Visit note: maker of tubular steel frames and pipe assemblies.

They weld by hand and can't find welders. They want a floor-standing six-axis MIG welding arm for fenced cells, and two of their neighbours want the same. We should plan for 300 a year.

**Work**
- It carries 6 kg at the tool flange.
- The wrist must reach at least 1,350 mm from the base axis.
- Their cycle plan uses axis speeds of 201, 201, 235, 350, 355 and 481 degrees a second, from the base outward.
- The base has to swing through at least 300 degrees. The torch must go once right round a pipe stub without stopping.
- Repeatability is to be ±0.1 mm at the wire.
- Welding is at 350 A and 60% duty, with an air-cooled torch and 1.0 mm wire.

**What annoys them now**
- On a trial machine the torch cable kept catching in the frames. Nothing may hang outside the arm over the last 500 mm before the flange.
- Wire comes on 5 kg spools to ISO 544 S 200. The spool must ride on the robot and be changed by hand, without tools.

**Site**
- Spatter, fume and grinding dust.
- Their crane limits the arm, with a full spool, to 160 kg.
- Floor plates are already laid. Measured from the base axis, they have eight M12 threads at (±69, ±90) and (±90, ±69) mm, and 8 mm pins at two opposite corners, 80 mm out each way.
- The control cabinet stands apart. It has 220 V servo drives and a 24 V brake supply.

**Safety**
- The arm must not drop when power fails.
- Hardware, not software, has to end the travel of the three axes nearest the floor.
- A bumped torch must stop the robot.

We are a small machine builder with our own milling and assembly. Hardened moulds and press dies are out, and fitters build each arm with hand tools.

## Design

**The cable decides the wrist**

The complaint about snagging settles more than the payload does. A torch cable for 350 A is 18 mm thick. If I tie it along the forearm it needs a free loop at the wrist, and that loop is what catches. So it goes through the middle: from a feeder on the elbow, through a hollow forearm shaft, between two beams and out through the tool flange. The flange and the forearm shaft get 50 mm bores, and a liner leaves 42 mm in the gear behind the shaft.

That rules out the simple wrist. A hollow strain-wave unit with a 50 mm bore is far wider than the 80 mm I allow for the wrist ring. I put a 79-tooth gear round the bore instead, and drive it with a 12-tooth pinion, a mitre pair and a 16:48 belt, 19.75:1 in all. J5 is simpler: a 20:24 belt and a flat 80:1 strain-wave unit at the pivot. Both wrist motors lie in the thick middle of the forearm.

The feeder could stand on the turret and spare the elbow 3.5 kg. That saves 3.5 x 9.81 x 0.615 = 21 N m at the shoulder, but the torch cable would then have to cross the elbow. It stays on the elbow, and only a light wire conduit loops across from the spool.

**Reach and torque**

I take 615 mm from shoulder to elbow and 782 mm along the forearm, whose axis lies 158 mm above the elbow pivot. The shoulder stands 87 mm forward. Stretched out, that is 87 + 615 + 798 = 1,500 mm to the wrist centre.

My mass budget beyond the shoulder is 24.8 kg at 0.3 m, 16.6 at 0.65, 7.5 at 1.1, 1 at 1.41 and the 6 kg payload at 1.49 m. Together they ask 360 N m. A 2 kW motor and a 121:1 cycloidal reducer give 600 N m rated and 1,030 peak. The inertia is about 35 kg m², so 670 N m to spare gives 19 rad/s² and full speed in 0.18 s. J3 holds about 100 N m against 230. J1 carries no weight, but turns about 41 kg m²; its 660 N m peak reaches full speed in 0.22 s. Both times will stretch a little, because the motors weaken above 3,000 rpm.

A parallel linkage would bring the 3.9 kg elbow motor down to the shoulder. It saves 24 N m of 600 and adds a rod with its pivots, so the motor stays on the elbow axis.

The speeds cap the ratios. At the planned speeds the motors turn at:
- J1: 3,680 rpm of 5,000
- J2: 4,050 of 4,500
- J3: 4,740 of 5,000
- J4: 5,970 of 6,000
- J5: 5,680 of 6,000
- J6: 1,580 of 6,000

J4 has almost nothing left. Its 50:1 strain-wave unit and 42:86 spur pair give 31 N m. With J5 bent square, the payload asks 6 x 9.81 x 0.073 = 4.3 N m at the flange face, and 10 N m if its centre lies 100 mm farther out. J5 has 21 N m for the same load.

Play in that spur pair would show at the wire, so I split the large gear. Four springs of 64 N at 44 mm radius turn one half against the other with 11 N m, just above that steady load. In fast moves the teeth may part, but no weld is laid then.

**Castings, and what goes outboard**

The lower arm is one-sided. A fork would hold the elbow on both sides, but its second leg would stand where the motors lie. The price is twist: 31 kg hangs about 115 mm off the arm's middle, or 35 N m. Between its end openings the arm is a closed box with 9 mm walls, 6.5 in the flute, and sees 35,000 / (2 x 4,500 x 6.5) = 0.6 MPa of shear. The open ends are still to be worked out.

Base, turret and lower arm are ductile iron, because stiffness counts there and their mass is low down or near the shoulder. From the elbow outward a kilogram costs 6 to 15 N m at J2, so the elbow housing, forearm, covers and wrist body are aluminium A356. All are sand-cast except the wrist body, which is small and thin enough to need investment casting. Sand casting needs only patterns and core boxes. It asks for draft, even walls, openings that hold the cores, and 3 or 4 mm of stock on faces that are milled.

Gears are hobbed from 16MnCr5 and case-hardened, and their seats are ground. Brackets and plates are laser-cut, with one bend at most. The clear spool guard is vacuum-formed. Insulating plates are routed from phenolic laminate, because a laser would char their edges.

At each bolted reducer output a round pilot centres and a pin in a radial slot only clocks, so the two never fight. Friction carries the torque. At J2, nine M10 screws of 38 kN on a 40 mm radius hold 9 x 38 x 0.15 x 40 = 2,050 N m, twice the peak.

The forearm turns in two 60 x 78 angular-contact bearings, 66 mm apart. Forearm, wrist and payload put about 60 N m on them, or roughly 1 kN each.

**Where travel ends**

J1, J2 and J3 run into pins of 42CrMo4 in polyurethane sleeves. At J1, 660 N m on a 118 mm radius is 5.6 kN. It acts about 32 mm up a 16 mm pin, which gives 445 MPa, and the pin stays elastic. A run-in at full speed and load bends it, and then pin and sleeve are renewed. I prefer that to a cracked casting. The wrist axes have only the controller's limits. All six motors have brakes.

**Lines that twist**

Motor cables, welding cable and gas hose rise through J1 in a tube that they fill to 44%. They are free for at least 0.48 m, so 168° twists them by 350° a metre; the cable I buy is good for 360. Three clamps hold the hose, the welding cable and the gas hose together, one on the turret and two inside the lower arm. The wrist motors' cables pass through J4 beside the torch cable. A swivel in the torch mount keeps J6 from twisting the torch cable.

Wire and feeder are live. The feeder stands on 10 mm of laminate and insulating bushes.

**Building and reaching it again**

Reducer and centre gear go into the turret, and the turret goes onto the base. The shoulder drive, arm and elbow follow. The wrist is built on the bench and set in the forearm's fork. The hollow shaft then slides into the elbow from the front, and the split gear closes it from behind. Belts and wrist motors lie under two covers of eight screws each. J1 to J4 and J6 have grease fillers and outlets. Two lithium cells in the base keep the encoders' counts.

**Against the visit note**

- Payload, 6 kg: met on torque, with its centre within 100 mm of the flange and 50 mm of the J6 axis. J6 then needs 6 x 9.81 x 0.05 = 2.9 of its 7 N m.
- Reach: met, 1,500 mm against 1,350.
- Speeds: met on the motors' top speeds, but J4 has only 0.5% in hand. Whether it holds that speed under load is to be tested.
- Base swing: met, 336°. Torch: met, a full turn either way.
- Repeatability, ±0.1 mm: to be tested. The J6 teeth leave about 0.1° of play, and the wire stands 39 mm off that axis, so they alone may take 0.07 mm. J1's spur pair has 0.24 mm of play at 75 mm radius, which behind the 36.6:1 reducer makes 0.13 mm at full reach. Together that is the whole band, so before release J1's gears need thicker teeth, paired by measuring like J6's.
- Welding current: torch and socket are rated for 350 A, but the torch's duty and the swivel's rating are still to be confirmed. The cable carries 271 A rms on 50 mm². Its warmth inside the bundle is to be tested.
- Nothing outside over the last 500 mm: met with the torch hanging, since the cable then stays inside from the back of the elbow. At the ends of J5's travel, 135° from straight, it bows out of the open fork, and that is a miss: with the swivel 61 mm from J5, a 50 mm bend puts the cable's edge 50 x 1.71 + 9 - 61 x 0.71 = 51 mm off the forearm's axis, and the beams there reach only 46 above it and 29 below. Before release the controller has to stop J5 sooner, at an angle still to be tested, which costs some torch positions.
- Spool: met. A fluted cap unscrews by hand. The feeder takes wire of 0.8 to 1.2 mm.
- Mass: met. I specify 145 kg against 160; the links add up to about 125.
- Floor plate: the eight 13.5 mm holes and two pin holes stand where the note puts them. But both pin holes are round, 8 H7, and leave nothing for an error in the pins' 226 mm spacing, so one has to become a slot.
- Cabinet: met, with 220 V motors and 24 V brakes.
- Power failure: every motor has a brake. J2's must hold 360 / 121 = 3 N m, which its data sheet has to confirm.
- Travel stops: a miss at J2, otherwise to be tested. J1's and J3's pins hold their drives' peak torque: at J3, 610 N m and 100 of weight on a 78 mm radius make 9.1 kN, 19 mm up a 14 mm pin, or 640 MPa. J2's has nothing in hand: 9.5 kN acts 31 mm up a 16 mm pin, which gives about 735 MPa where the steel yields at about 750, and the arm's weight on top bends it: 360 N m more make 12.9 kN and 990 MPa. Before release that pin has to be made thicker, and the turret's casting and the arm's stop block, with its screws, worked out for the force that then bends it. J3's aluminium boss needs the same sum for its own pin. A run-in at full speed must be tried too, because the motors' rotors add to the energy. The model still has the 16 mm pin at J2, a casting and stop block not yet worked out for a thicker one, J5's full travel to 135°, the play in J1's spur pair and two round holes for the floor plate's pins.
- Bumped torch: met by a switch in the torch mount.
- Spatter, fume and dust: the gears run behind seals. How long the open feeder lasts is to be tested.
- Volume: no hardened moulds or press dies are needed. Whether our milling and assembly can make 300 a year has to be worked out in hours per arm.
- Hand tools: to be tried on the stop pins, whose holes are 0.03 mm under size.

Some weak spots stay open. At the ends of J5's travel the torch cable bends to about 50 mm, under three diameters, so it will wear there first. J5's earlier stop must also keep to the bend that the cable's maker allows, which I have yet to ask. No ISO flange pattern fits between the bore and the rim of a 67 mm flange, so tools need our own: six M4 on a 59 mm circle. With the torch hanging, the nozzle can meet the turret near the bottom of J3's travel, and the controller must keep it clear. The pad under the J2 stop is thick for its casting, and the first one should be cut open there.

design.py (build123d, millimetres) builds the pieces and their assembly, and ends with product, the parts list, where each made piece names the folder of its shop programs. Its other words: bodies: what moves as one, the first standing still; joins: how the copies of a body hold; joints: a tree, each at 0 in the pose drawn; holds_by: the pair that keeps a setting, or hand, or load; couples: gears, screws, belts and cables; springs: their two ends; cables: drawn only; order: each copy with the way it comes from, and how far; show: about six seconds of the product at work; stands: false if it is held, hung or bolted down; mounted: what a wall, door or bench holds; yearly: how many are made in a year; spec: the ratings, loads, sizes and flows of such a product; drives: what moves each axis; tools: tool points with their payload; unit: two parts of one bought reducer or screw. Part 1 of 5:

FILE: design.py
"""Six-axis hollow-wrist MIG welding robot. x: its left (the motor side), y: backward, z: up."""

import math
from functools import cache
from typing import NamedTuple

from build123d import *


# ---- Axes and pose
J2_FORWARD, J2_HEIGHT = 87, 310
ARM_LENGTH = 615  # J2 to J3
J4_OFFSET = 158  # J3 to the forearm's axis
ROOT, FORK = 261, 521  # J3 to the forearm's root face, and from there to J5
FLANGE = 73  # J5 to the tool flange
ARM_LEAN, FOREARM_RISE, WRIST_LEAN = 25, 8, 6  # the arm back from upright, the forearm up from level, the torch forward from square to it
J1_RANGE, J2_RANGE, J3_RANGE = 168, (-89, 150), (-111, 85)  # J2 forward from upright; J3 downward from square to the arm
OVERTRAVEL = 3  # J2 and J3 meet their stops so many degrees past the range

STOCK = 3  # on cast faces that are machined
LEAD_IN = 0.5  # chamfer at the mouth of each seat
BEARING_PRESS = {13: 0.012, 52: 0.02, 78: 0.04}  # by outside diameter, in light-metal housings
PILOT_PLAY = 0.1  # of the large reducers in their milled seats
REAMING, REAMER_LEAD = 0.2, 1  # a dowel hole is drilled so much smaller and, if blind, so much deeper
PIN_PRESS = {2.5: 0.02, 3: 0.02, 5: 0.03, 8: 0.03, 14: 0.03, 16: 0.03}  # the hole that keeps a pin is reamed so much under size
SLOT_PLAY, SLOT_RUN, SLOT_CORNER = 0.05, 1, {3: 1.1, 4: 1.6, 6: 2.1, 8: 3.1}  # a pin's slot is so much wider (D10) and longer than the pin
PITCH = {2.5: 0.45, 3: 0.5, 4: 0.7, 5: 0.8, 6: 1, 8: 1.25, 10: 1.5, 12: 1.75, 16: 2}
CLEAR = {2.5: 2.9, 3: 3.4, 4: 4.5, 5: 5.5, 6: 6.6, 8: 9, 10: 11, 12: 13.5}
CORE = {2.5: 2.05, 3: 2.5, 4: 3.3, 5: 4.2, 6: 5, 8: 6.8, 10: 8.5, 12: 10.2, 16: 14}
SIDES = {"+X": (1, 0, 0), "-X": (-1, 0, 0), "+Y": (0, 1, 0), "-Y": (0, -1, 0), "+Z": (0, 0, 1), "-Z": (0, 0, -1)}
CENTRE = [(0, 0)]
UP = (Align.CENTER, Align.CENTER, Align.MIN)
DOWN = (Align.CENTER, Align.CENTER, Align.MAX)


# ---- Machined features. Each is cut from a side; points are (y, z) on an X side, (x, z) on a Y side and (x, y) on a Z side.
class Facing(NamedTuple):
    """An open face at level, over the rectangle between two corners."""
    name: str
    side: str
    level: float
    corners: tuple


class Seat(NamedTuple):
    """Round pockets from level down to floor; cored is the hole that is there before, and a fit is H7 with a lead-in."""
    name: str
    side: str
    level: float
    floor: float
    at: list
    d: float
    cored: float = 0
    fit: bool = False


class Window(NamedTuple):
    """Pockets with round corners, from level down to floor."""
    name: str
    side: str
    level: float
    floor: float
    at: list
    size: tuple
    r: float
    turn: float = 0


class Holes(NamedTuple):
    """Drilled holes of diameter d, or threads of that size; a blind thread is drilled three pitches deeper, and a reamed hole is H7 or a press fit."""
    name: str
    side: str
    level: float
    floor: float
    at: list
    d: float
    tapped: bool = False
    through: bool = True
    reamed: bool = False


class Slots(NamedTuple):
    """Straight grooves as wide as their cutter, each between a pair of points."""
    name: str
    side: str
    level: float
    floor: float
    ends: list
    width: float


class Groove(NamedTuple):
    """A ring groove of mean diameter d about the origin, as wide as its cutter."""
    name: str
    side: str
    level: float
    floor: float
    d: float
    width: float


def polar(r, angle, centre=(0, 0)):
    return centre[0] + r * math.cos(math.radians(angle)), centre[1] + r * math.sin(math.radians(angle))


def ring_of(count, d, start=0, centre=(0, 0)):
    return [polar(d / 2, start + 360 * k / count, centre) for k in range(count)]


def grid(us, vs):
    return [(u, v) for u in us for v in vs]


def both_sides(points):
    """An outline from its half at positive first coordinates."""
    return points + [(-p[0], *p[1:]) for p in points[::-1] if p[0]]


def point(side, level, p):
    return {"X": Vector(level, *p), "Y": Vector(p[0], level, p[1]), "Z": Vector(*p, level)}[side[-1]]


def layer(axis, level):
    return {"X": Plane.YZ.offset(level), "Y": Plane.XZ.offset(-level), "Z": Plane.XY.offset(level)}[axis[-1]]


def standing(side, level, p=(0, 0)):
    """The place at p on a side, with z pointing out of it."""
    return Plane(point(side, level, p), x_dir=layer(side, 0).x_dir, z_dir=SIDES[side]).location


def outline(points, radius=0, inset=0):
    """A face within corner points (u, v) or (u, v, radius), its corners rounded as far as there is room and its edges moved in by inset."""
    corners, count = [Vector(*p[:2]) for p in points], len(points)
    way = math.copysign(1, sum(a.cross(b).Z for a, b in zip(corners, corners[1:] + corners[:1])))
    along = [(corners[(k + 1) % count] - corners[k]).normalized() for k in range(count)]
    turns = [math.atan2(along[k - 1].cross(along[k]).Z, along[k - 1].dot(along[k])) for k in range(count)]
    corners = [c + Vector(-along[k - 1].Y - along[k].Y, along[k - 1].X + along[k].X).normalized() * (way * inset / math.cos(turns[k] / 2)) for k, c in enumerate(corners)]
    radii = [p[2] if len(p) > 2 else radius for p in points]
    runs = [r and max(r - inset * math.copysign(1, t * way), 1) * math.tan(abs(t) / 2) for r, t in zip(radii, turns)]
    for k in range(count):
        room = 0.96 * (corners[k] - corners[k - 1]).length / max(runs[k - 1] + runs[k], 1e-9)
        runs[k - 1], runs[k] = runs[k - 1] * min(room, 1), runs[k] * min(room, 1)
    edges = []
    for k, corner in enumerate(corners):
        end = corner + along[k] * runs[k]
        if runs[k]:
            edges.append(Edge.make_tangent_arc(corner - along[k - 1] * runs[k], along[k - 1], end))
        edges.append(Edge.make_line(end, corners[(k + 1) % count] - along[k] * runs[(k + 1) % count]))
    return Face(Wire(edges))


def lofted(axis, sections, ruled=True):
    """A solid through (level, face) sections across an axis."""
    with BuildPart() as part:
        add(Solid.make_loft([layer(axis, level) * face.outer_wire() for level, face in sections], ruled))
    return part.part


def drafted(axis, points, radius, levels):
    """One outline, moved in by so much at each (level, inset)."""
    return lofted(axis, [(level, outline(points, radius, inset)) for level, inset in levels])


def slab(axis, points, radius, low, high):
    with BuildPart() as part:
        extrude(layer(axis, low) * outline(points, radius), amount=high - low, dir=SIDES["+" + axis])
    return part.part


def box_outline(u0, v0, u1, v1):
    return [(u0, v0), (u1, v0), (u1, v1), (u0, v1)]


def turned(profile, axis="Z", centre=(0, 0)):
    """A body of revolution from (radius, level) corners."""
    with BuildPart() as part:
        with BuildSketch(Plane(standing("+" + axis, 0, centre) * Plane.XZ.location)):
            add(outline(profile))
        revolve(axis=Axis(point(axis, 0, centre), SIDES["+" + axis]))
    return part.part


def barrel(axis, centre, *steps):
    """A solid of revolution through (level, diameter) steps."""
    return turned([(0, steps[0][0]), *((d / 2, level) for level, d in steps), (0, steps[-1][0])], axis, centre)


def tube(bore, d, low, high, edge=0.5):
    """The profile of a plain ring with broken outer edges."""
    return [(bore / 2, low), (d / 2 - edge, low), (d / 2, low + edge), (d / 2, high - edge), (d / 2 - edge, high), (bore / 2, high)]


def blend(part, radius, keep=lambda edge: True):
    """Fillets the corners where the body that was added last meets the rest."""
    fillet(part.edges(Select.NEW).filter_by(keep), radius)


def upright(edge):
    return edge.bounding_box().size.Z > 30


def drill_size(f):
    """Above 13, drills come in quarters."""
    if f.reamed:
        return round(f.d - REAMING, 1) if f.d < 13 else round(4 * (f.d - REAMING)) / 4
    return CORE[f.d] if f.tapped else f.d


def machine(features):
    """Cuts the features into the part that is being built."""
    for f in features:
        out = sum(SIDES[f.side])
        if isinstance(f, Facing):
            extrude(layer(f.side, f.level) * outline(box_outline(*f.corners)), amount=3 * STOCK, dir=SIDES[f.side], mode=Mode.SUBTRACT)
            continue
        depth = out * (f.level - f.floor)
        if isinstance(f, (Slots, Groove)):
            with BuildSketch(layer(f.side, f.floor)) as track:
                if isinstance(f, Groove):
                    Circle((f.d + f.width) / 2)
                    Circle((f.d - f.width) / 2, mode=Mode.SUBTRACT)
                else:
                    for start, end in f.ends:
                        SlotCenterPoint((Vector(start) + Vector(end)) / 2, end, f.width)
            extrude(track.sketch, amount=depth, dir=SIDES[f.side], mode=Mode.SUBTRACT)
            continue
        with Locations(*[standing(f.side, f.level, p) for p in f.at]):
            if isinstance(f, Window):
                w, h = f.size
                turn = f.turn * layer(f.side, 0).z_dir.dot(Vector(SIDES[f.side]))
                add(slab("Z", box_outline(-w / 2, -h / 2, w / 2, h / 2), f.r, -depth, 0), rotation=(0, 0, turn), mode=Mode.SUBTRACT)
            elif isinstance(f, Seat) and f.fit:
                add(barrel("Z", (0, 0), (-depth, f.d), (-LEAD_IN, f.d), (0, f.d + 2 * LEAD_IN)), mode=Mode.SUBTRACT)
            elif isinstance(f, Holes) and not f.through and f.tapped:
                add(barrel("Z", (0, 0), (-depth - 3 * PITCH[f.d], CORE[f.d]), (-depth, CORE[f.d]), (-depth, f.d), (0, f.d)), mode=Mode.SUBTRACT)
            elif isinstance(f, Holes) and not f.through and f.reamed:
                add(barrel("Z", (0, 0), (-depth - REAMER_LEAD, drill_size(f)), (-depth, drill_size(f)), (-depth, f.d), (0, f.d)), mode=Mode.SUBTRACT)
            else:
                Cylinder(f.d / 2, depth, align=DOWN, mode=Mode.SUBTRACT)


def finished(blank, features):
    with BuildPart() as part:
        add(blank)
        machine(features)
    return part.part


def bearing_seat(bearing):
    return bearing[1] - BEARING_PRESS[bearing[1]]


def tapped(name, side, level, floor, at, size):
    return Holes(name, side, level, floor, at, size, tapped=True, through=False)


def reamed(name, side, level, floor, at, d, through=False):
    return Holes(name, side, level, floor, at, d, through=through, reamed=True)


def pin_seat(name, side, level, floor, at, d, through=False):
    return reamed(name, side, level, floor, at, d - PIN_PRESS[d], through)


def pin_slot(name, side, level, floor, at, d, pilot=(0, 0)):
    """A blind slot that points at the pilot, from which its place counts: the pilot centres, and the pin only clocks."""
    (u, v), = at
    return Window(name, side, level, floor, [(pilot[0] + u, pilot[1] + v)], (d + SLOT_RUN, d + SLOT_PLAY), SLOT_CORNER[d], math.degrees(math.atan2(v, u)))


def zero_groove(axis, side, level, floor, start, end):
    """One of the two grooves that line up across a joint at its zero."""
    return Slots(f"{axis} zero groove", side, level, floor, [(start, end)], 3)


def grease_port(name, side, skin, face, end, at):
    """A spot face, an M6 thread for the plug, and the way on from there to end."""
    floor = face - 10 * sum(SIDES[side])
    return [Seat(f"{name} spot face", side, skin, face, [at], 14), tapped(name, side, face, floor, [at], 6), Holes(f"{name} way", side, floor, end, [at], CORE[6])]


# ---- Stops and cable clamps of all links
class StopPin(NamedTuple):
    """A pin of tough steel in a polyurethane sleeve. It bears its drive's peak torque; a run-in at full speed and load bends it, and it is renewed."""
    d: float
    seated: float
    free: float


J1_PIN, J2_PIN, J3_PIN = StopPin(16, 32, 42), StopPin(16, 32, 41), StopPin(14, 26, 29)  # they take 270, 220 and 80 J in 27, 22 and 12 degrees
BUFFER_WALL, BEND_ROOM = 3, 30
CLIP_FOOT, CLIP_WALL = 2, 2.5  # P-clips
HOSE_D, WELD_CABLE_D, GAS_HOSE_D, WRIST_CABLE_D = 24, 13, 6, 6
JAW_BORES, JAW_GRIP = {HOSE_D: 17, WELD_CABLE_D: -11.5, GAS_HOSE_D: -24}, 0.4  # where each line lies from the clamp's screw, and how much its bore is tight
JAW_DEPTH, JAW_WIDTH, CLAMP_PLATE = 16, 15, 4


def clip_centre(d):
    """Where the bundle lies in a P-clip, across and up from its screw."""
    return -d / 2 - 9, d / 2 + CLIP_WALL + 0.2


# ---- Base
FOOT_HALF, FOOT_CLIP, FOOT_RELIEF, FOOT_TOP = 114, 70, 4, 20
BASE_TOP, BASE_WEB, BASE_BACK, BOX_TOP = 101, (72, 89), 174, 116
ANCHORS = [(sx * a, sy * b) for a, b in ((69, 90), (90, 69)) for sx in (1, -1) for sy in (1, -1)]
J1_OUTPUT_D, J1_OUTPUT_HOLES = 134, ring_of(8, 110, 22.5)
GUARD_TUBE_D, GUARD_TUBE_HOLES = 42, ring_of(4, 54, 45)
PLATE_HOLES = grid((-88, 88), (22, 60, 98))
ZERO_MARK_Y, DRAIN_FACE, DRAIN_Z = -98.2, -100, 93
ZERO_MARK_HOLES = grid((-7, 7), [ZERO_MARK_Y])
FOOT_DOWELS, J1_DOWEL = [(80, -80), (-80, 80)], [(0, -55)]
J1_POST, J1_POST_FACE, J1_POST_FOOT = (0, 118), 104, 64
TUNNEL_FLOOR, BASE_CLIP, BASE_CLIP_D = 13, (18.5, 95), 35
BASE_EARTH, BASE_EARTH_FACE = (70, 56), 160  # a bare face inside the connector box
BASE_CUTS = [
    Facing("feet", "-Z", 0, (-FOOT_HALF, -FOOT_HALF, FOOT_HALF, BASE_BACK + 6)),
    Seat("underside of the web", "-Z", BASE_WEB[0] - 4, BASE_WEB[0], CENTRE, 134, 34),
    Holes("J1 output screws", "-Z", *BASE_WEB, J1_OUTPUT_HOLES, CLEAR[10]),
    tapped("guard tube screws", "-Z", BASE_WEB[0], BASE_WEB[0] + 10, GUARD_TUBE_HOLES, 5),
    Seat("top face", "+Z", BOX_TOP + 1, BASE_TOP, CENTRE, 208, 156),
    Seat("J1 output seat", "+Z", BASE_WEB[1] + STOCK, BASE_WEB[1], CENTRE, J1_OUTPUT_D, 34, fit=True),
    Seat("guard tube seat", "+Z", BASE_WEB[1], BASE_WEB[0] - 1, CENTRE, GUARD_TUBE_D, 34, fit=True),
    Seat("anchor spot faces", "+Z", FOOT_TOP + 2, FOOT_TOP - 2, ANCHORS, 21),
    Holes("anchor holes", "+Z", FOOT_TOP - 2, 0, ANCHORS, CLEAR[12]),
    tapped("zero mark screws", "+Z", BASE_TOP, BASE_TOP - 7, ZERO_MARK_HOLES, 3),
    reamed("holes for the floor plate's dowels", "-Z", 0, 10, FOOT_DOWELS, 8),
    pin_slot("J1 dowel slot", "+Z", BASE_WEB[1], BASE_WEB[1] - 10, J1_DOWEL, 8),
    Seat("J1 buffer face", "+Z", BOX_TOP + 1, J1_POST_FACE, [J1_POST], BEND_ROOM),
    pin_seat("J1 stop pin", "+Z", J1_POST_FACE, J1_POST_FACE - J1_PIN.seated, [J1_POST], J1_PIN.d),
    Holes("hole to drive the pin out", "+Z", J1_POST_FACE, J1_POST_FOOT, [J1_POST], J1_PIN.d - 0.25),
    Seat("harness clip spot face", "-Z", FOOT_RELIEF - 1, FOOT_RELIEF + 1, [BASE_CLIP], 12),
    Holes("harness clip screw", "-Z", FOOT_RELIEF + 1, TUNNEL_FLOOR, [BASE_CLIP], CLEAR[5]),
    Seat("earth face", "+Y", BASE_EARTH_FACE + STOCK + 1, BASE_EARTH_FACE, [BASE_EARTH], 20),
    tapped("earth screw", "+Y", BASE_EARTH_FACE, BASE_EARTH_FACE - 11, [BASE_EARTH], 5),
    Facing("connector face", "+Y", BASE_BACK, (-FOOT_HALF, -5, FOOT_HALF, BOX_TOP + 5)),
    tapped("connector plate screws", "+Y", BASE_BACK, BASE_BACK - 12, PLATE_HOLES, 5),
    *grease_port("drain", "-Y", DRAIN_FACE - 7, DRAIN_FACE, -79, (0, DRAIN_Z)),  # empties the well round the reducer
]


@cache
def base_outside():
    back = BASE_BACK + STOCK
    foot = both_sides([(FOOT_CLIP, -FOOT_HALF), (FOOT_HALF, -FOOT_CLIP), (FOOT_HALF, 125), (110, back + 2)])
    pad = [(FOOT_HALF - 1, 46), (FOOT_HALF - 1, FOOT_CLIP - 0.5), (FOOT_CLIP - 0.5, FOOT_HALF - 1), (46, FOOT_HALF - 1), (46, 84), (84, 46)]
    box = [both_sides([(36, 82), (110, 132), (107, back + 1)]), both_sides([(24, 89), (98, 134), (97, back - 1)])]
    rib = lofted("Z", [(FOOT_TOP - 1, outline(both_sides([(48, -83), (30, -109)]), 4)), (BASE_TOP + STOCK, outline(both_sides([(43, -82), (22, -102)]), 4))])
    with BuildPart() as base:
        add(barrel("Z", (0, 0), (FOOT_TOP - 1, 200), (BASE_TOP + STOCK, 195)))
        with PolarLocations(0, 3, 0, 270):  # a flat rib at the front and on each side
            add(rib, rotation=(0, 0, -90))
        blend(base, 10, upright)
        add(lofted("Z", [(FOOT_TOP - 1, outline(box[0], 8)), (BOX_TOP - 3, outline(box[1], 8)), (BOX_TOP, outline(box[1], 8, 3))]))
        blend(base, 4, upright)
        add(drafted("Z", foot, 6, [(FOOT_RELIEF, 0), (FOOT_TOP - 2, 0.5), (FOOT_TOP, 2.5)]))
        with PolarLocations(0, 4):
            add(drafted("Z", pad, 5, [(-STOCK, 0.4), (FOOT_RELIEF, 0)]))
    return base.part


@cache
def base_room():
    """The hollow under the web, the cable tunnel and the connector box, with the core's prints."""
    web = BASE_WEB[0] - STOCK
    with BuildPart() as room:
        add(turned([(0, -30), (82, -30), (84, FOOT_RELIEF), (82, web, 10), (17, web), (17, BASE_WEB[1] + STOCK), (80, BASE_WEB[1] + STOCK), (80.5, BASE_TOP + STOCK), (78, 135), (0, 135)]))
        add(slab("Y", box_outline(-34, TUNNEL_FLOOR, 34, 62), 8, 55, 140))
        add(lofted("Z", [(13.5, outline(both_sides([(36, 96), (96, 132), (96, BASE_BACK - 12)]), 6)), (105, outline(both_sides([(30, 108), (88, 140), (88, BASE_BACK - 12)]), 6))]))
        for p in PLATE_HOLES:
            add(barrel("Y", p, (BASE_BACK - 21, 12), (BASE_BACK - 11, 13)), mode=Mode.SUBTRACT)
        add(barrel("Z", J1_POST, (J1_POST_FOOT, 32), (106, 42)), mode=Mode.SUBTRACT)
        add(slab("Y", box_outline(-81, 18, 81, 102), 8, BASE_BACK - 20, BASE_BACK + 40))
        add(barrel("Y", BASE_EARTH, (110, 20), (BASE_EARTH_FACE + STOCK, 16)), mode=Mode.SUBTRACT)
    return room.part


def make_base():
    return finished(base_outside() - base_room(), BASE_CUTS)


# ---- Turret
J2 = (-J2_FORWARD, J2_HEIGHT)
SKIRT_D, SKIRT_FACE, DECK, GEAR_ROOF = 192, 123, 201, 189
DRUM_D, DRUM_LIP, CHIN, CRADLE_WALL = 204, -59, -83, 8
J1_CASE_D, J1_CASE_HOLES = 156, ring_of(16, 174, 5)
J1_MODULE, J1_TEETH, J1_MOTOR_ANGLE, J1_MOTOR_FACE = 2, (75, 25), 57, 212
J1_MOTOR = polar(J1_MODULE * sum(J1_TEETH) / 2, J1_MOTOR_ANGLE)
J2_CASE_D, J2_CASE_FACE, J2_MOTOR_FACE = 160, -50, -14
J2_CASE_PCD, J2_CASE_SCREWS = 175, 12
SPOOL_PAD, SPOOL_PAD_HOLES = 110, [(68, 184), (118, 184)]
STOP_FACE, STOP_Z, STOP_X, STOP_PITCH = -116, 178, 21, 12
STOP_HOLES = [(s * STOP_X + u * STOP_PITCH / 2, STOP_Z) for s in (-1, 1) for u in (-1, 1)]
SIDE_PADS = [(-66, 203), (-20, 203)]
FILLER, FILLER_FACE, J1_FILLER, J1_FILLER_FACE = (-37, J2_HEIGHT), -186, (-36, 174), -88
J1_OUTLET, J1_OUTLET_FACE, J1_VENT, J1_VENT_FACE = (-32, 168), 89, (60, 181), -72
J2_OUTLET = polar(75, 270, J2)  # under the motor
J1_LUG_HALF, J1_LUG_FRONT, J1_LUG_FOOT = 11, -122, 127
J2_STOP, J2_STOP_SIZE, J2_STOP_FACE = (0, 106), (36, 20), -94
J2_ZERO = 132  # where the arm's pointer stands on the drum when the arm is upright
J2_STOP_SUNK, J2_STOP_PITCH = 8, 18  # the block stands in a pocket
J2_STOP_ANGLES = {-1: J2_RANGE[0] - OVERTRAVEL, 1: J2_RANGE[1] + OVERTRAVEL}  # it meets a pin in the heel behind the drum, or one in the chin under it
J2_PINS = [polar(-way * (J2_STOP_SIZE[0] / 2 + J2_PIN.d / 2 + BUFFER_WALL), angle, polar(J2_STOP[1] + 2, angle + 90, J2)) for way, angle in J2_STOP_ANGLES.items()]
J2_PIN_FACE = -51
DRUM_FLAT, LEDGES = (16, J2_HEIGHT), {-91: 184, -84: 194}  # the flat on the drum's front; the steps in the deck's rim under the arm, by their floors
DECK_PADS, STAND_PAD, DECK_CLIP = DECK + 6, (-42, 65), (48, 0)  # for the harness stand and the clip of the J2 cables
STAND_HOLES = grid([STAND_PAD[0] - 9], (STAND_PAD[1] - 9, STAND_PAD[1] + 9))


class Servo(NamedTuple):
    """An AC servo motor: square flange, pilot, screws on a circle, keyed shaft, and the encoder's cap at the back."""
    square: float
    length: float
    pilot: float
    pcd: float
    screw: float
    shaft: tuple
    cap: tuple
    flange: float


J1_SERVO = Servo(100, 106, 95, 115, 6, (19, 42), (64, 28), 10)
J2_SERVO = Servo(130, 116, 110, 145, 8, (22, 55), (60, 42), 12)
J3_SERVO = J1_SERVO._replace(length=90)
TURRET_CUTS = [
    Facing("skirt face", "-Z", SKIRT_FACE, (-101, -101, 101, 101)),
    Seat("J1 case seat", "-Z", SKIRT_FACE, 154, CENTRE, J1_CASE_D, J1_CASE_D - 2 * STOCK, fit=True),
    Seat("J1 seal seat", "-Z", GEAR_ROOF, GEAR_ROOF + 7, CENTRE, 62, 48, fit=True),
    Window("J1 zero groove", "-Z", J1_LUG_FOOT - 1, J1_LUG_FOOT + 16, [(0, J1_LUG_FRONT - 1)], (5, 6), 2.1),  # open to the lug's lower edge
    tapped("J1 case screws", "-Z", SKIRT_FACE, SKIRT_FACE + 20, J1_CASE_HOLES, 8),
    Window("J1 motor face", "+Z", J1_MOTOR_FACE + 5, J1_MOTOR_FACE, [J1_MOTOR], (116, 116), 10),
    Seat("J1 motor pilot", "+Z", J1_MOTOR_FACE, J1_MOTOR_FACE - 4, [J1_MOTOR], J1_SERVO.pilot, fit=True),
    Seat("J1 pinion room", "+Z", J1_MOTOR_FACE - 4, 168, [J1_MOTOR], 60),
    tapped("J1 motor screws", "+Z", J1_MOTOR_FACE, J1_MOTOR_FACE - 12, ring_of(4, J1_SERVO.pcd, 45, J1_MOTOR), 6),
    Window("harness stand face", "+Z", DECK_PADS + STOCK + 1, DECK_PADS, [STAND_PAD], (48, 48), 9.5),
    tapped("harness stand screws", "+Z", DECK_PADS, DECK_PADS - 10, STAND_HOLES, 6),
    Seat("cable clip face", "+Z", DECK_PADS + STOCK + 1, DECK_PADS, [DECK_CLIP], 23),
    tapped("cable clip screw", "+Z", DECK_PADS, DECK_PADS - 9, [DECK_CLIP], 5),
    Seat("J2 case face", "-X", DRUM_LIP - 1, J2_CASE_FACE, [J2], 191, 150),
    Seat("J2 case seat", "-X", J2_CASE_FACE, -30, [J2], J2_CASE_D, 60, fit=True),
    tapped("J2 case screws", "-X", J2_CASE_FACE, J2_CASE_FACE + 20, ring_of(J2_CASE_SCREWS, J2_CASE_PCD, 15, J2), 8),
    zero_groove("J2", "-X", DRUM_LIP - 1, DRUM_LIP + 2, polar(93, J2_ZERO, J2), polar(103, J2_ZERO, J2)),
    Window("way for the J2 stop", "-X", CHIN - 1, CHIN + 12, [polar(15, J2_STOP_ANGLES[1], J2_PINS[1])], (86, 40), 6, J2_STOP_ANGLES[1]),
    *[Window("ledge under the arm", "-X", -102, floor, [(0, z + 12)], (124, 24), 7.5) for floor, z in LEDGES.items()],
    Seat("J2 buffer faces", "-X", CHIN + 12, J2_PIN_FACE, [*J2_PINS, polar(-5, J2_STOP_ANGLES[1], J2_PINS[1])], BEND_ROOM),  # the chin's is longer on the side that its pin bends to
    Seat("face of the heel", "-X", DRUM_LIP - 1, J2_PIN_FACE, [polar(125, -18, J2)], 46),
    pin_seat("J2 stop pins", "-X", J2_PIN_FACE, J2_PIN_FACE + J2_PIN.seated, J2_PINS, J2_PIN.d),
    *grease_port("J1 grease filler", "-X", -100, J1_FILLER_FACE, -70, J1_FILLER),
    *grease_port("J1 vent", "-X", -88, J1_VENT_FACE, -50, J1_VENT),
    *grease_port("J1 grease outlet", "+X", 102, J1_OUTLET_FACE, 70, J1_OUTLET),
    Holes("J2 grease outlet", "+X", J2_MOTOR_FACE, -30, [J2_OUTLET], 6, tapped=True),
    Seat("J2 motor face", "+X", J2_MOTOR_FACE + 4, J2_MOTOR_FACE, [J2], 180, 60),
    Seat("J2 motor pilot", "+X", J2_MOTOR_FACE, J2_MOTOR_FACE - 6, [J2], J2_SERVO.pilot, 60, fit=True),
    Holes("J2 motor screws", "+X", J2_MOTOR_FACE, -30, ring_of(4, J2_SERVO.pcd, 45, J2), 8, tapped=True),
    Facing("side pads", "+X", SPOOL_PAD, (-80, 155, 150, 222)),
    tapped("spool bracket screws", "+X", SPOOL_PAD, SPOOL_PAD - 16, SPOOL_PAD_HOLES, 8),
    tapped("accessory threads", "+X", SPOOL_PAD, SPOOL_PAD - 8, SIDE_PADS, 6),
    Window("flat on the drum", "-Y", J2[0] - DRUM_D / 2 - 1, FILLER_FACE, [DRUM_FLAT], (84, 72), 9.5),
    Window("J1 stop seat", "-Y", STOP_FACE - 16, STOP_FACE, [(0, STOP_Z)], (80, 16), 6),
    tapped("J1 stop screws", "-Y", STOP_FACE, STOP_FACE + 11, STOP_HOLES, 5),
    *grease_port("J2 grease filler", "-Y", J2[0] - DRUM_D / 2 - 1, FILLER_FACE, J2[0] - J2_CASE_D / 2 + 1, FILLER),
]


def turret_tub(inset, left):
    """The cradle's lower part, which leans forward from the skirt to the drum."""
    rows = [(150, -86, 46, 84, -30), (177, -118, 50, 101, -45), (218, -150, 46, 104, -58), (262, -178, 42, 104, -64)]
    corners = lambda front, nose, side, back: [(left, front + 2 + inset, 3), (2, front + inset, 30), (nose - inset / 2, front + 8 + inset, 22), (side - inset, back, 40), (side - inset + 1, 36, 3), (0, 36 if inset else -24, 3), (left, 34 if inset else -27, 3)]
    return lofted("Z", [(z, outline(corners(*row))) for z, *row in rows])


def deck_boss():
    return barrel("Z", DECK_CLIP, (DECK - 2, 20), (DECK_PADS + STOCK, 19))


@cache
def turret_outside():
    with BuildPart() as turret:
        add(turret_tub(0, DRUM_LIP + 1))
        add(turned([(0, SKIRT_FACE - STOCK), (SKIRT_D / 2, SKIRT_FACE - STOCK), (SKIRT_D / 2, 160, 8), (100, 172, 8), (100, DECK, 4), (0, DECK)]))
        blend(turret, 3)
        add(turned([(0, DRUM_LIP), (DRUM_D / 2 - 1.5, DRUM_LIP, 2), (DRUM_D / 2, 0), (DRUM_D / 2 - 1.5, 56), (0, 56)], "X", J2))
        cheek = [(130, 216), (66, 216, 25), (42, 250, 30), (44, 332, 14), (-2, 345, 18), (2, 388, 30), (40, 418), (130, 418)]
        add(slab("Y", cheek, 0, -210, 60), mode=Mode.SUBTRACT)
        add(slab("X", box_outline(-34, 215, 60, 430), 0, -6, 130), mode=Mode.SUBTRACT)  # open at the back
        chin = [(-50, 160), (-92, 162), (-122, 184), (-153, 226, 3), (-117, 212), (-50, 200)]
        add(drafted("X", chin, 8, [(CHIN, 5), (CHIN + 5, 1), (DRUM_LIP + 4, 0)]))
        heel = [(*polar(r, a, J2), corner) for r, a, corner in ((97.5, -6, 2), (129, -9.5, 12), (129, -25, 12), (98, -42, 3), (97.5, -26, 3))]
        add(drafted("X", heel, 0, [(J2_PIN_FACE - STOCK, 0.9), (-8, 0)]))
        lug = [(-88, J1_LUG_FOOT), (J1_LUG_FRONT, J1_LUG_FOOT), (J1_LUG_FRONT, 160, 20), (STOP_FACE + 3, 176), (-88, 176)]  # it meets the J1 buffer behind the skirt
        add(drafted("X", lug, 3, [(-J1_LUG_HALF, 0.3), (0, 0), (J1_LUG_HALF, 0.3)]))
        lobe = [(-74, 62), (-28, 138), (0, 146), (SPOOL_PAD + STOCK, 143, 10), (SPOOL_PAD + STOCK, 26, 5), (0, 10)]
        add(drafted("Z", lobe, 20, [(160, 4), (165, 0), (DECK - 1, 0)]))
        add(drafted("Z", box_outline(0, 29, 109, 139), 10, [(DECK - 2, 0), (J1_MOTOR_FACE + STOCK, 0.5)]))
        add(drafted("Z", ring_of(4, 54, 45, STAND_PAD), 4, [(DECK - 3, 0), (DECK_PADS + STOCK, 0.5)]))
        add(deck_boss())
        for y, z in SIDE_PADS:
            add(drafted("X", box_outline(y - 12, z - 11, y + 12, z + 11), 3, [(72, 0), (SPOOL_PAD + STOCK, 1)]))
    return turret.part


@cache
def turret_room():
    """The motor cradle, the J2 reducer's recess and the J1 gear chamber, with the core's prints."""
    floor, bore = J2_MOTOR_FACE + STOCK, J1_CASE_D / 2 - STOCK
    with BuildPart() as room:
        add(turret_tub(CRADLE_WALL, floor + 0.5))
        split(bisect_by=Plane.XY.offset(DECK + 0.5))
        add(slab("X", box_outline(30, 190, 60, 270), 0, -20, 130), mode=Mode.SUBTRACT)
        add(deck_boss(), mode=Mode.SUBTRACT)
        add(turned([(0, -85), (92, -85), (92, J2_CASE_FACE - STOCK), (J2_CASE_D / 2 - STOCK, J2_CASE_FACE - STOCK), (J2_CASE_D / 2 - STOCK, -33, 3), (30, -33), (30, floor), (DRUM_D / 2 - CRADLE_WALL, floor, 4), (DRUM_D / 2 - CRADLE_WALL + 1, 60), (0, 60)], "X", J2))
        add(slab("X", box_outline(FILLER_FACE - 10, 270, FILLER_FACE + CRADLE_WALL - 1, 350), 0, floor - 1, 45), mode=Mode.SUBTRACT)  # the wall behind the flat
        add(turned([(0, 90), (bore, 90), (bore, 150), (81, 154), (81, GEAR_ROOF, 4), (24, GEAR_ROOF), (24, DECK + 1), (30, DECK + 1), (30, DECK + 20), (0, DECK + 20)]))
    return room.part


def make_turret():
    return finished(turret_outside() - turret_room(), TURRET_CUTS)


# ---- Lower arm: z runs from J2 to J3. Rows: z, half width, inner face, outer face, bow.
ARM_ROWS = [(0, 76, -96, -158, 0), (65, 70, -96, -166, -1), (135, 63, -95, -171, -4), (205, 57, -95, -172, -6), (280, 51, -94, -167, -7), (350, 48, -91, -159, -5), (420, 46, -86, -151, -1), (490, 46, -77, -144, 4), (555, 47, -73, -139, 4), (ARM_LENGTH, 51, -71, -137, 0)]
ARM_PARTING, ARM_WALL = -115, 9
J3 = (0, ARM_LENGTH)
J2_OUTPUT_D, J2_OUTPUT_FACE, J2_HUB_FLOOR = 140, -94, -115
J3_OUTPUT_D, J3_OUTPUT_FACE, J3_HUB_FLOOR = 90, -70, -88
J2_OUTPUT_HOLES = [polar(40, a + b) for a in (90, 210, 330) for b in (-27, 0, 27)]
J3_OUTPUT_HOLES = [polar(28, a + b) for a in (30, 150, 270) for b in (-30, 0, 30)]
J2_STOP_HOLES = grid((-J2_STOP_PITCH / 2, J2_STOP_PITCH / 2), [J2_STOP[1]])
ARM_CLAMPS, CLAMP_WALL = {-169: (-3, 119), -140: (4, 526)}, 11  # the screws of the two harness clamps, by the level of their heads
J2_DOWEL, J3_DOWEL = [polar(40, 150)], [polar(28, 90)]
J3_STOP_R, J3_PIN_ANGLES, EAR_TOP = 78, {-1: 44, 1: 152}, -48  # a pin on the elbow meets each end of the arm's ear
J3_STOP_ANGLES = {-1: J3_RANGE[0] - OVERTRAVEL, 1: J3_RANGE[1] + OVERTRAVEL}
EAR_ENDS = {way: (J3_PIN_ANGLES[way] + J3_STOP_ANGLES[way]) % 360 for way in (-1, 1)}
ARM_CUTS = [
    Seat("J2 hub face", "+X", J2_OUTPUT_FACE + 7, J2_OUTPUT_FACE + 3, CENTRE, 152),
    Seat("J2 output seat", "+X", J2_OUTPUT_FACE + 3, J2_OUTPUT_FACE, CENTRE, J2_OUTPUT_D, fit=True),
    Seat("J3 hub face", "+X", J3_OUTPUT_FACE + 7, J3_OUTPUT_FACE + 3, [J3], 106),
    Seat("J3 output seat", "+X", J3_OUTPUT_FACE + 3, J3_OUTPUT_FACE, [J3], J3_OUTPUT_D, fit=True),
    Holes("J2 output screws", "+X", J2_OUTPUT_FACE, J2_HUB_FLOOR - STOCK, J2_OUTPUT_HOLES, CLEAR[10]),
    Holes("J3 output screws", "+X", J3_OUTPUT_FACE, J3_HUB_FLOOR - STOCK, [(y, z + ARM_LENGTH) for y, z in J3_OUTPUT_HOLES], CLEAR[8]),
    Holes("J2 hub centre", "+X", J2_OUTPUT_FACE, J2_HUB_FLOOR - STOCK, CENTRE, 14),
    Holes("J3 hub centre", "+X", J3_OUTPUT_FACE, J3_HUB_FLOOR - STOCK, [J3], 25),
    Window("J2 stop face", "+X", J2_STOP_FACE + 4, J2_STOP_FACE, [J2_STOP], (64, 40), 7),
    Window("J2 stop pocket", "+X", J2_STOP_FACE, J2_STOP_FACE - J2_STOP_SUNK, [J2_STOP], tuple(size + 0.3 for size in J2_STOP_SIZE), 2.1),
    Holes("J2 stop screws", "+X", J2_STOP_FACE - J2_STOP_SUNK, J2_STOP_FACE - 20, J2_STOP_HOLES, 8, tapped=True),
    *[Window("J3 stop face", "+X", EAR_TOP + 1, EAR_TOP - 21, [polar(-way * (18 - J3_PIN.d / 2 - BUFFER_WALL), angle + 90, polar(J3_STOP_R + 3, angle, J3))], (44, 36), 6.5, angle) for way, angle in EAR_ENDS.items()],
    pin_slot("J2 dowel slot", "+X", J2_OUTPUT_FACE, J2_OUTPUT_FACE - 9.5, J2_DOWEL, 8),
    pin_slot("J3 dowel slot", "+X", J3_OUTPUT_FACE, J3_OUTPUT_FACE - 7.5, J3_DOWEL, 6, J3),
    zero_groove("J2", "+X", -85, -88, polar(86, J2_ZERO), polar(100, J2_ZERO)),
    zero_groove("J3", "+X", EAR_TOP + 1, EAR_TOP - 2, polar(62, 270, J3), polar(76, 270, J3)),
    Seat("J2 screw face", "-X", J2_HUB_FLOOR - 4, J2_HUB_FLOOR, CENTRE, 98),
    Seat("J3 screw face", "-X", J3_HUB_FLOOR - 4, J3_HUB_FLOOR, [J3], 71),
    Holes("accessory threads", "-X", -173, -160, grid((-28, 20), (146, 192)), 4, tapped=True),
    *[Seat("harness clamp spot face", "-X", face - 4, face, [p], 10) for face, p in ARM_CLAMPS.items()],
    *[Holes("harness clamp screw", "-X", face, face + CLAMP_WALL, [p], CLEAR[5]) for face, p in ARM_CLAMPS.items()],
]


def arm_corners(half, inner, outer):
    """Half a section, from its inner face round to the chamfered outer one."""
    return [(inner, half - 2, 9), (ARM_PARTING, half, 20), (outer + 13, half - 1.5, 14), (outer, half - 15, 14)]


def arm_section(half, inner, outer, bow, inset=0):
    corners = arm_corners(half, inner, outer)
    return outline([(x, bow + way * y, r) for way in (1, -1) for x, y, r in corners[::way]], inset=inset)


@cache
def arm_outside():
    with BuildPart() as arm:
        add(lofted("Z", [(z, arm_section(*row)) for z, *row in ARM_ROWS], ruled=False))
        for (z, half, inner, outer, _), way in ((ARM_ROWS[0], -1), (ARM_ROWS[-1], 1)):  # the round ends
            end = layer("Z", z) * outline([(inner, 0), *arm_corners(half, inner, outer), (outer, 0)])
            revolve(end, Axis((0, 0, z), (way, 0, 0)), 180)
        add(barrel("X", (0, 0), (-108, 146), (J2_OUTPUT_FACE + 3 + STOCK, 145)))
        add(barrel("X", J3, (ARM_PARTING - 6, 98), (ARM_PARTING, 100.8), (J3_OUTPUT_FACE + 3 + STOCK, 99)))
        add(drafted("X", box_outline(-26, J2_STOP[1] - 14, 26, J2_STOP[1] + 14), 4, [(-100, 0), (J2_STOP_FACE + STOCK, 0.5)]))
        blend(arm, 3)
        ear = [(*polar(r, a, J3), corner) for r, a, corner in ((66, 245, 3), (90, 243.5, 3), (98, 272, 80), (92, 300.5, 3), (66, 299, 3), (73, 272, 60))]
        add(drafted("X", ear, 0, [(-92, 0), (EAR_TOP, 1)]))
        blend(arm, 4)
        add(drafted("X", [(-66, 74), (-66, 60), (-55, 74)], 2, [(-108, 0), (-86, 0.6)]))  # the J2 zero pointer
        for z, half, bow, inner in ((33, 74, 0, -98), (558, 48, 3, -76)):  # clamping pads for machining, and a lug that fills the inner front corner beside each
            add(drafted("X", box_outline(bow - half - 3, z - 6, bow + half + 3, z + 6), 2, [(ARM_PARTING - 14, 0.2), (ARM_PARTING, 0), (ARM_PARTING + 4, 0.06)]))
            add(drafted("X", box_outline(bow - half - 0.5, z - 5, bow - half + 12, z + 5), 2, [(ARM_PARTING + 1, 0), (inner, 0.6)]))
        flute = [(z, outline(box_outline(outer - 10, bow - 17, outer + depth, bow + 17), 4)) for (z, _, _, outer, bow), depth in zip(ARM_ROWS[3:9], (-1, 2.5, 2.5, 2.5, 2, -1.5))]
        add(lofted("Z", flute, ruled=False), mode=Mode.SUBTRACT)
    return arm.part


@cache
def arm_room():
    """The harness way and the two pockets over the hub screws, with the core's prints."""
    with BuildPart() as room:
        add(lofted("Z", [(z, arm_section(*row, ARM_WALL)) for z, *row in ARM_ROWS[1:-1]], ruled=False))
        lower = both_sides([(23, -56, 53), (56, -23, 53), (56, 23, 53), (46, 97, 24)])
        upper = both_sides([(24, 538, 10), (39, ARM_LENGTH - 16, 36), (39, ARM_LENGTH + 16, 36), (16, ARM_LENGTH + 39, 36)])
        add(drafted("X", lower, 0, [(-198, 0.5), (-160, 0), (J2_HUB_FLOOR - STOCK, 1.5)]))
        add(drafted("X", upper, 0, [(-172, 0.5), (-140, 0), (J3_HUB_FLOOR - STOCK, 1.5)]))
        add(lofted("Z", [(z, arm_section(47, -83, -139, bow, ARM_WALL + 0.5)) for z, bow in ((550, 4), (594, 1))]))  # the upper clamp's way in
        add(slab("X", box_outline(-24, J2_STOP[1] - 16, 24, J2_STOP[1] + 16), 6, J2_STOP_FACE - 20, -100), mode=Mode.SUBTRACT)  # under the J2 stop
        for face, (y, z) in ARM_CLAMPS.items():  # the clamps' seats
            add(slab("X", box_outline(y - 22, z - 8, y + 22, z + 8), 4, face + 4, face + CLAMP_WALL), mode=Mode.SUBTRACT)
    return room.part


def make_lower_arm():
    return finished(arm_outside() - arm_room(), ARM_CUTS)


# ---- Elbow housing, about J3
J4, ROOT_D = (0, J4_OFFSET), 118
BARREL_FRONT, BARREL_BACK = -ROOT + 1, -144
NECK_RIGHT, NECK_LEFT, NECK_WALL = -36, 37, 8
J3_CASE_D, J3_CASE_FACE, J3_MOTOR_FACE, J3_CASE_HOLES = 108, -38, -8, ring_of(16, 117, 11.25)
J4_MODULE, J4_TEETH, J4_MOTOR_ANGLE, J4_MOTOR_FACE = 1.25, (86, 42), -11, BARREL_BACK - 39
# The J4 drive floats in its pod. A set screw pushes it into mesh until 0.02 of backlash is left at the tightest spot, and the motor's screws clamp it there
J4_MESH, J4_FLOAT, J4_MESH_SCREW = 0.18, 0.5, BARREL_BACK - 20
J4_CENTRES = J4_MODULE * sum(J4_TEETH) / 2 - J4_MESH
J4_MOTOR = polar(J4_CENTRES, J4_MOTOR_ANGLE, J4)
J4_CASE_D, J4_CASE_NECK, POD_WALL = 60, 34, 3.5
POD_HALF, POD_REACH = 34, 115
J4_MOTOR_HOLES = ring_of(4, 48, 45 + J4_MOTOR_ANGLE, J4_MOTOR)
J4_BEARING, J4_BEARINGS_AT, J4_SEAL = (60, 78, 10), (BARREL_FRONT + 18, BARREL_BACK - 32), (90, 105, 10)
J4_GEAR_FLOOR, J4_CHAMBER = BARREL_BACK - 13, (J4_BEARINGS_AT[0] + 16, J4_BEARINGS_AT[1] - 6)
FEEDER_DECK, FEEDER_DECK_HOLES = 69, grid((-24, 22), (-86, -56))
HOSE_INLET, RATING_PLATE, RATING_FACE = (-153, 76), (-230, 117), -56
J3_PINS, J3_PIN_FACE, J3_PIN_BOSS = [polar(J3_STOP_R, angle) for angle in J3_PIN_ANGLES.values()], -38, -45
RATING_HOLES = grid((RATING_PLATE[0] - 21, RATING_PLATE[0] + 21), [RATING_PLATE[1]])


def on_pod(radial, across):
    """A point of the J4 motor's pod, along and across the line from the J4 axis to the motor."""
    return polar(across, J4_MOTOR_ANGLE + 90, polar(radial, J4_MOTOR_ANGLE, J4))


BARREL = [(x, J4_OFFSET + z) for x, z in ((0, -64), (34, -63), (62, -30), (63, 29), (29, 63), (0, 64), (-29, 63), (-63, 29), (-62, -30), (-34, -63))]
GEAR_COVER_HOLES = [polar(63.5, a, J4) for a in (65, 115, 155, 206, 241, 299)] + [on_pod(POD_REACH - 7, way * (POD_HALF - 7)) for way in (1, -1)]
DECK_STOCK = FEEDER_DECK + STOCK
NECK = [(-244, 120), (-243, 36), (-194, 36, 60), (-153, 15, 60), (-34, -60, 20), (20, -60), (40, -10), (36, DECK_STOCK), (-118, DECK_STOCK), (-145, 92, 14), (-147, 120)]

NECK_FLANKS = [  # the smaller outlines that the facets run back to, right and left
    [(-204, 120), (-226, 38), (-190, 38, 60), (-151, 18, 60), (-33, -56, 20), (18, -57), (37, -10), (34, DECK_STOCK), (-119, DECK_STOCK), (-146, 92, 14), (-148, 120)],
    [(-228, 120), (-220, 52), (-184, 50, 60), (-146, 31, 60), (-40, -50, 20), (-22, -56), (-10, -10), (2, DECK_STOCK), (-119, DECK_STOCK), (-146, 92, 14), (-148, 120)],
]
J4_CABLE_WAY, FEEDER_CABLE_WAY, J3_FILLER, J3_FILLER_FACE = (-208, 86), (0, 82), (-25, 0), 62
FEEDER_CABLE_HOLE, FEEDER_CABLE_FACE = 14, -117
WRIST_CABLE_WAYS, SMALL_CABLE_HOLE = grid((17, -17), [83]), 12  # of J5 and J6
J4_FILLER, J4_FILLER_FACE = (0, BARREL_BACK - 9.5), J4_OFFSET + 65
ELBOW_CUTS = [
    Seat("J3 case face", "-X", J3_PIN_BOSS - 1, J3_CASE_FACE, CENTRE, 128, 100),
    Seat("J3 case seat", "-X", J3_CASE_FACE, -18, CENTRE, J3_CASE_D, 50, fit=True),
    tapped("J3 case screws", "-X", J3_CASE_FACE, J3_CASE_FACE + 12, J3_CASE_HOLES, 5),
    Seat("buffer faces", "-X", J3_PIN_BOSS - 1, J3_PIN_FACE, J3_PINS, 22),
    pin_seat("J3 stop pins", "-X", J3_PIN_FACE, J3_PIN_FACE + J3_PIN.seated, J3_PINS, J3_PIN.d),
    Seat("hose grommet face", "-X", -46, -41, [HOSE_INLET], 41),
    Seat("hose grommet seat", "-X", -41, NECK_RIGHT + NECK_WALL + 2, [HOSE_INLET], HOSE_D + 6, fit=True),
    Window("rating plate face", "-X", RATING_FACE - 8, RATING_FACE, [RATING_PLATE], (64, 34), 7),
    tapped("rating plate screws", "-X", RATING_FACE, RATING_FACE + 6, RATING_HOLES, 3),
    Window("J3 motor face", "+X", J3_MOTOR_FACE + 4, J3_MOTOR_FACE, CENTRE, (103, 103), 10),
    Seat("J3 motor pilot", "+X", J3_MOTOR_FACE, J3_MOTOR_FACE - 4, CENTRE, J3_SERVO.pilot, 50, fit=True),
    tapped("J3 motor screws", "+X", J3_MOTOR_FACE, J3_MOTOR_FACE - 10, ring_of(4, J3_SERVO.pcd, 45), 6),
    Facing("barrel front", "-Y", BARREL_FRONT, (-66, J4_OFFSET - 66, 66, J4_OFFSET + 66)),
    Seat("J4 seal seat", "-Y", BARREL_FRONT, BARREL_FRONT + 11, [J4], J4_SEAL[1], 72, fit=True),
    Seat("room for screw heads", "-Y", BARREL_FRONT + 11, J4_BEARINGS_AT[0], [J4], 92, 72),
    Seat("J4 front bearing seat", "-Y", J4_BEARINGS_AT[0], J4_BEARINGS_AT[0] + J4_BEARING[2], [J4], J4_BEARING[1], 72, fit=True),
    Window("J4 motor face", "-Y", J4_MOTOR_FACE - 4, J4_MOTOR_FACE, [J4_MOTOR], (45, 45), 7.5, J4_MOTOR_ANGLE),
    Facing("gear cover face", "+Y", BARREL_BACK, (-66, J4_OFFSET - 65, 122, J4_OFFSET + 66)),
    Seat("J4 gear room", "+Y", BARREL_BACK, J4_GEAR_FLOOR, [J4], 114, 72),
    Seat("J4 reducer room", "+Y", BARREL_BACK, J4_MOTOR_FACE + POD_WALL, [J4_MOTOR], J4_CASE_D + 2 * J4_FLOAT),
    Seat("way for the reducer's neck", "+Y", J4_MOTOR_FACE + POD_WALL, J4_MOTOR_FACE - 1, [J4_MOTOR], J4_CASE_NECK + 2 * J4_FLOAT),
    Seat("room for the gear's hub", "+Y", J4_GEAR_FLOOR, J4_BEARINGS_AT[1] + J4_BEARING[2], [J4], 86, 72),
    Seat("J4 rear bearing seat", "+Y", J4_BEARINGS_AT[1] + J4_BEARING[2], J4_BEARINGS_AT[1], [J4], bearing_seat(J4_BEARING), 72, fit=True),
    Holes("J4 motor screws", "+Y", J4_MOTOR_FACE + POD_WALL, J4_MOTOR_FACE, J4_MOTOR_HOLES, 4 + 2 * J4_FLOAT),
    Seat("J4 mesh screw face", "+X", J4_MOTOR[0] + 37, J4_MOTOR[0] + 34.5, [(J4_MESH_SCREW, J4_MOTOR[1])], 6),
    Holes("J4 mesh screw", "+X", J4_MOTOR[0] + 34.5, J4_MOTOR[0] + J4_CASE_D / 2, [(J4_MESH_SCREW, J4_MOTOR[1])], 4, tapped=True),
    tapped("gear cover screws", "+Y", BARREL_BACK, BARREL_BACK - 10, GEAR_COVER_HOLES, 4),
    Seat("J3 grease filler spot face", "+Y", J3_FILLER_FACE + 3, J3_FILLER_FACE, [J3_FILLER], 14),
    Holes("J3 grease filler", "+Y", J3_FILLER_FACE, J3_CASE_D / 2 - 1, [J3_FILLER], 6, tapped=True),
    Facing("feeder deck", "+Z", FEEDER_DECK, (-46, -112, 42, 72)),
    tapped("feeder bracket screws", "+Z", FEEDER_DECK, FEEDER_DECK - 11.8, FEEDER_DECK_HOLES, 6),
    Seat("J4 grease filler spot face", "+Z", J4_FILLER_FACE + STOCK + 1, J4_FILLER_FACE, [J4_FILLER], 18),
    Holes("J4 grease filler", "+Z", J4_FILLER_FACE, J4_OFFSET + 56, [J4_FILLER], 6, tapped=True),
    zero_groove("J4", "+Z", J4_OFFSET + 65, J4_OFFSET + ROOT_D / 2 - 2, (0, BARREL_FRONT - 2), (0, BARREL_FRONT + 6)),
    Seat("J3 grease outlet spot face", "-Z", -J3_FILLER_FACE - 3, -J3_FILLER_FACE, [J3_FILLER], 14),
    Holes("J3 grease outlet", "-Z", -J3_FILLER_FACE, 1 - J3_CASE_D / 2, [J3_FILLER], 6, tapped=True),
    zero_groove("J3", "-Z", -65, -62, (J3_CASE_FACE - 2, 0), (J3_FILLER[0], 0)),
]


@cache
def elbow_outside():
    front, back = BARREL_FRONT - STOCK, BARREL_BACK + STOCK
    with BuildPart() as elbow:
        add(lofted("X", [(x, outline(points, 6, inset)) for x, points, inset in ((NECK_RIGHT, NECK_FLANKS[0], 1), (-25, NECK, 0.5), (0, NECK, 0), (17, NECK, 0.4), (NECK_LEFT, NECK_FLANKS[1], 1))]))
        add(barrel("X", (0, 0), (J3_CASE_FACE - STOCK, 127), (0, 128.5), (12, 128)))
        add(slab("Y", BARREL, 12, front, back) & barrel("Y", J4, (front, ROOT_D), (front + 7, ROOT_D), (front + 36, 146), (back, 146)))  # the octagon runs out into the round root
        add(slab("Y", [on_pod(*p) for p in box_outline(40, -POD_HALF, POD_REACH, POD_HALF)], 7, J4_MOTOR_FACE - STOCK, back))
        blend(elbow, 4, lambda edge: edge.center().Y < back - 1 and edge.center().Z < J4_OFFSET + 10)
        hood = lambda reach: outline([on_pod(48, 24.5), on_pod(reach, 24.5), on_pod(reach, 29.5), on_pod(48, 33)], 2)
        add(lofted("Y", [(front + 16, hood(68)), (J4_MOTOR_FACE, hood(103))]))
        add(barrel("X", HOSE_INLET, (-44, 37), (NECK_RIGHT + 8, 40)))
        for p in J3_PINS:
            add(barrel("X", p, (J3_PIN_BOSS, 29), (0, 31)))
        add(drafted("X", [(30, 40), (57, 22), (68, 50), (54, 65), (30, 65)], 3, [(J3_CASE_FACE - STOCK, 1), (0, 0)]))  # a web to the rear pin's boss
        add(slab("Y", box_outline(-27, FEEDER_DECK + 1, 27, FEEDER_CABLE_WAY[1] + 10.5), 8, BARREL_BACK - 2, FEEDER_CABLE_FACE))
        add(barrel("Z", J4_FILLER, (J4_OFFSET + 58, 17), (J4_FILLER_FACE + STOCK, 15)))
        add(drafted("X", box_outline(RATING_PLATE[0] - 28, RATING_PLATE[1] - 14, RATING_PLATE[0] + 28, RATING_PLATE[1] + 18), 3, [(RATING_FACE - STOCK, 0.5), (-20, 0)]))
        add(slab("Y", [on_pod(57, -23.5), on_pod(120, -23.5), on_pod(120, 23.5), on_pod(57, 23.5)], 4, front - 1, J4_MOTOR_FACE - STOCK), mode=Mode.SUBTRACT)
    return elbow.part


@cache
def elbow_room():
    """The hollow neck with its window, the chamber between the J4 bearings and the J3 motor's cradle, with the core's prints."""
    floor, (start, end) = J3_MOTOR_FACE + STOCK, J4_CHAMBER
    hollow = [(start + 2, 130), (-234, 80), (-237, 8), (-154, -6), (-152, 30), (-68, -16), (-68, 12), (-84, 24), (-84, 51), (-116, 54), (-144, 84), (end - 2, 96), (end - 2, 130)]
    with BuildPart() as room:
        add(lofted("X", [(NECK_RIGHT + NECK_WALL + 2, outline([(max(y, -212), z) for y, z in hollow], 5)), (-17, outline(hollow, 5)), (12, outline(hollow, 5))]))
        add(turned([(0, BARREL_FRONT - 30), (36, BARREL_FRONT - 30), (36, start), (48, start, 5), (48, end, 5), (36, end), (36, BARREL_BACK + 28), (0, BARREL_BACK + 28)], "Y", J4))
        add(turned([(0, -70), (50, -70), (J3_CASE_D / 2 - STOCK, -21, 3), (25, -21), (25, 0), (0, 0)], "X"))
        add(drafted("X", box_outline(-54, -54, 90, 55), 10, [(floor, 1), (75, 0)]))
        add(drafted("X", box_outline(-54, -76, 90, -30), 3, [(14, 0.7), (75, 0)]))
        add(drafted("X", box_outline(22, -74, 88, -30), 3, [(floor, 1), (74, 0)]))
        add(barrel("Y", (8, 34), (-92, 22), (-45, 22)))  # the J3 motor's cable way
        add(barrel("Y", FEEDER_CABLE_WAY, (-160, FEEDER_CABLE_HOLE), (FEEDER_CABLE_FACE + 5, FEEDER_CABLE_HOLE)))
        add(barrel("X", J4_CABLE_WAY, (5, SMALL_CABLE_HOLE), (NECK_LEFT + 8, SMALL_CABLE_HOLE)))
        add(slab("X", box_outline(-198, 60, -151, 91), 7, 10, 26))  # room for the wrist cables to turn
        for p in WRIST_CABLE_WAYS:
            add(barrel("Y", p, (-164, SMALL_CABLE_HOLE), (FEEDER_CABLE_FACE + 5, SMALL_CABLE_HOLE)))
    return room.part


def make_elbow():
    return finished(elbow_outside() - elbow_room(), ELBOW_CUTS)


# ---- Forearm, about the middle of its root face. Its side outline is shared with the covers.
J5 = (-FORK, 0)
BEAM_R, J4_BORE = 38, 50
RIGHT_SEAT, RIGHT_WEB, RIGHT_BOSS = -49, (-41, -45.5), -29
LEFT_SEAT, LEFT_WEB = 58.5, (50, 55)
NOSE = [(*polar(BEAM_R / math.cos(math.radians(22.5)), a, J5), BEAM_R - 1) for a in (112.5, 157.5, 202.5, 247.5)]
SIDE_OUTLINE = NOSE + [(-396, -24, 60), (-250, -44, 60), (-191, -43, 14), (-178, 33, 14), (-223, 58, 20), (-285, 58, 80)]
COVER_HOLES = [polar(34.8, 135, J5), polar(34.8, 225, J5), (-408, -19), (-291, -25), (-200, -36), (-186, 29.5), (-292, 52.5), (-408, 42.5)]
COVER_FACE = (-FORK - 42, -48, -174, 62)
J4_FLANGE_HOLES, J4_DOWEL, J4_SPIGOT = ring_of(8, 77, 22.5), ring_of(1, 77), 58
J5_CASE_D, J5_CASE_FACE, J5_CASE_HOLES = 63, -34, ring_of(8, 57, 22.5)
TRUNNION_BEARING, TRUNNION_BEARING_AT = (40, 52, 7), 51.5
BELT_PITCH, MOTOR_RISE = 3, 19
J5_BELT, J6_BELT = (20, 24, 156), (16, 48, 208)  # teeth of the motor's pulley, the driven one and the belt
PLATE_SLOTS = grid((-29, 29), (-15, 15))
WRIST_RELIEF, SOLID_NOSE = 2.5, 80  # the right beam is relieved where the wrist's drum swings past, and has no belt room that far back
J5_CLIP, J6_CLIP = (-242, -22), (-218, -22)  # screws of the wrist cables' clips, on the left and the right web
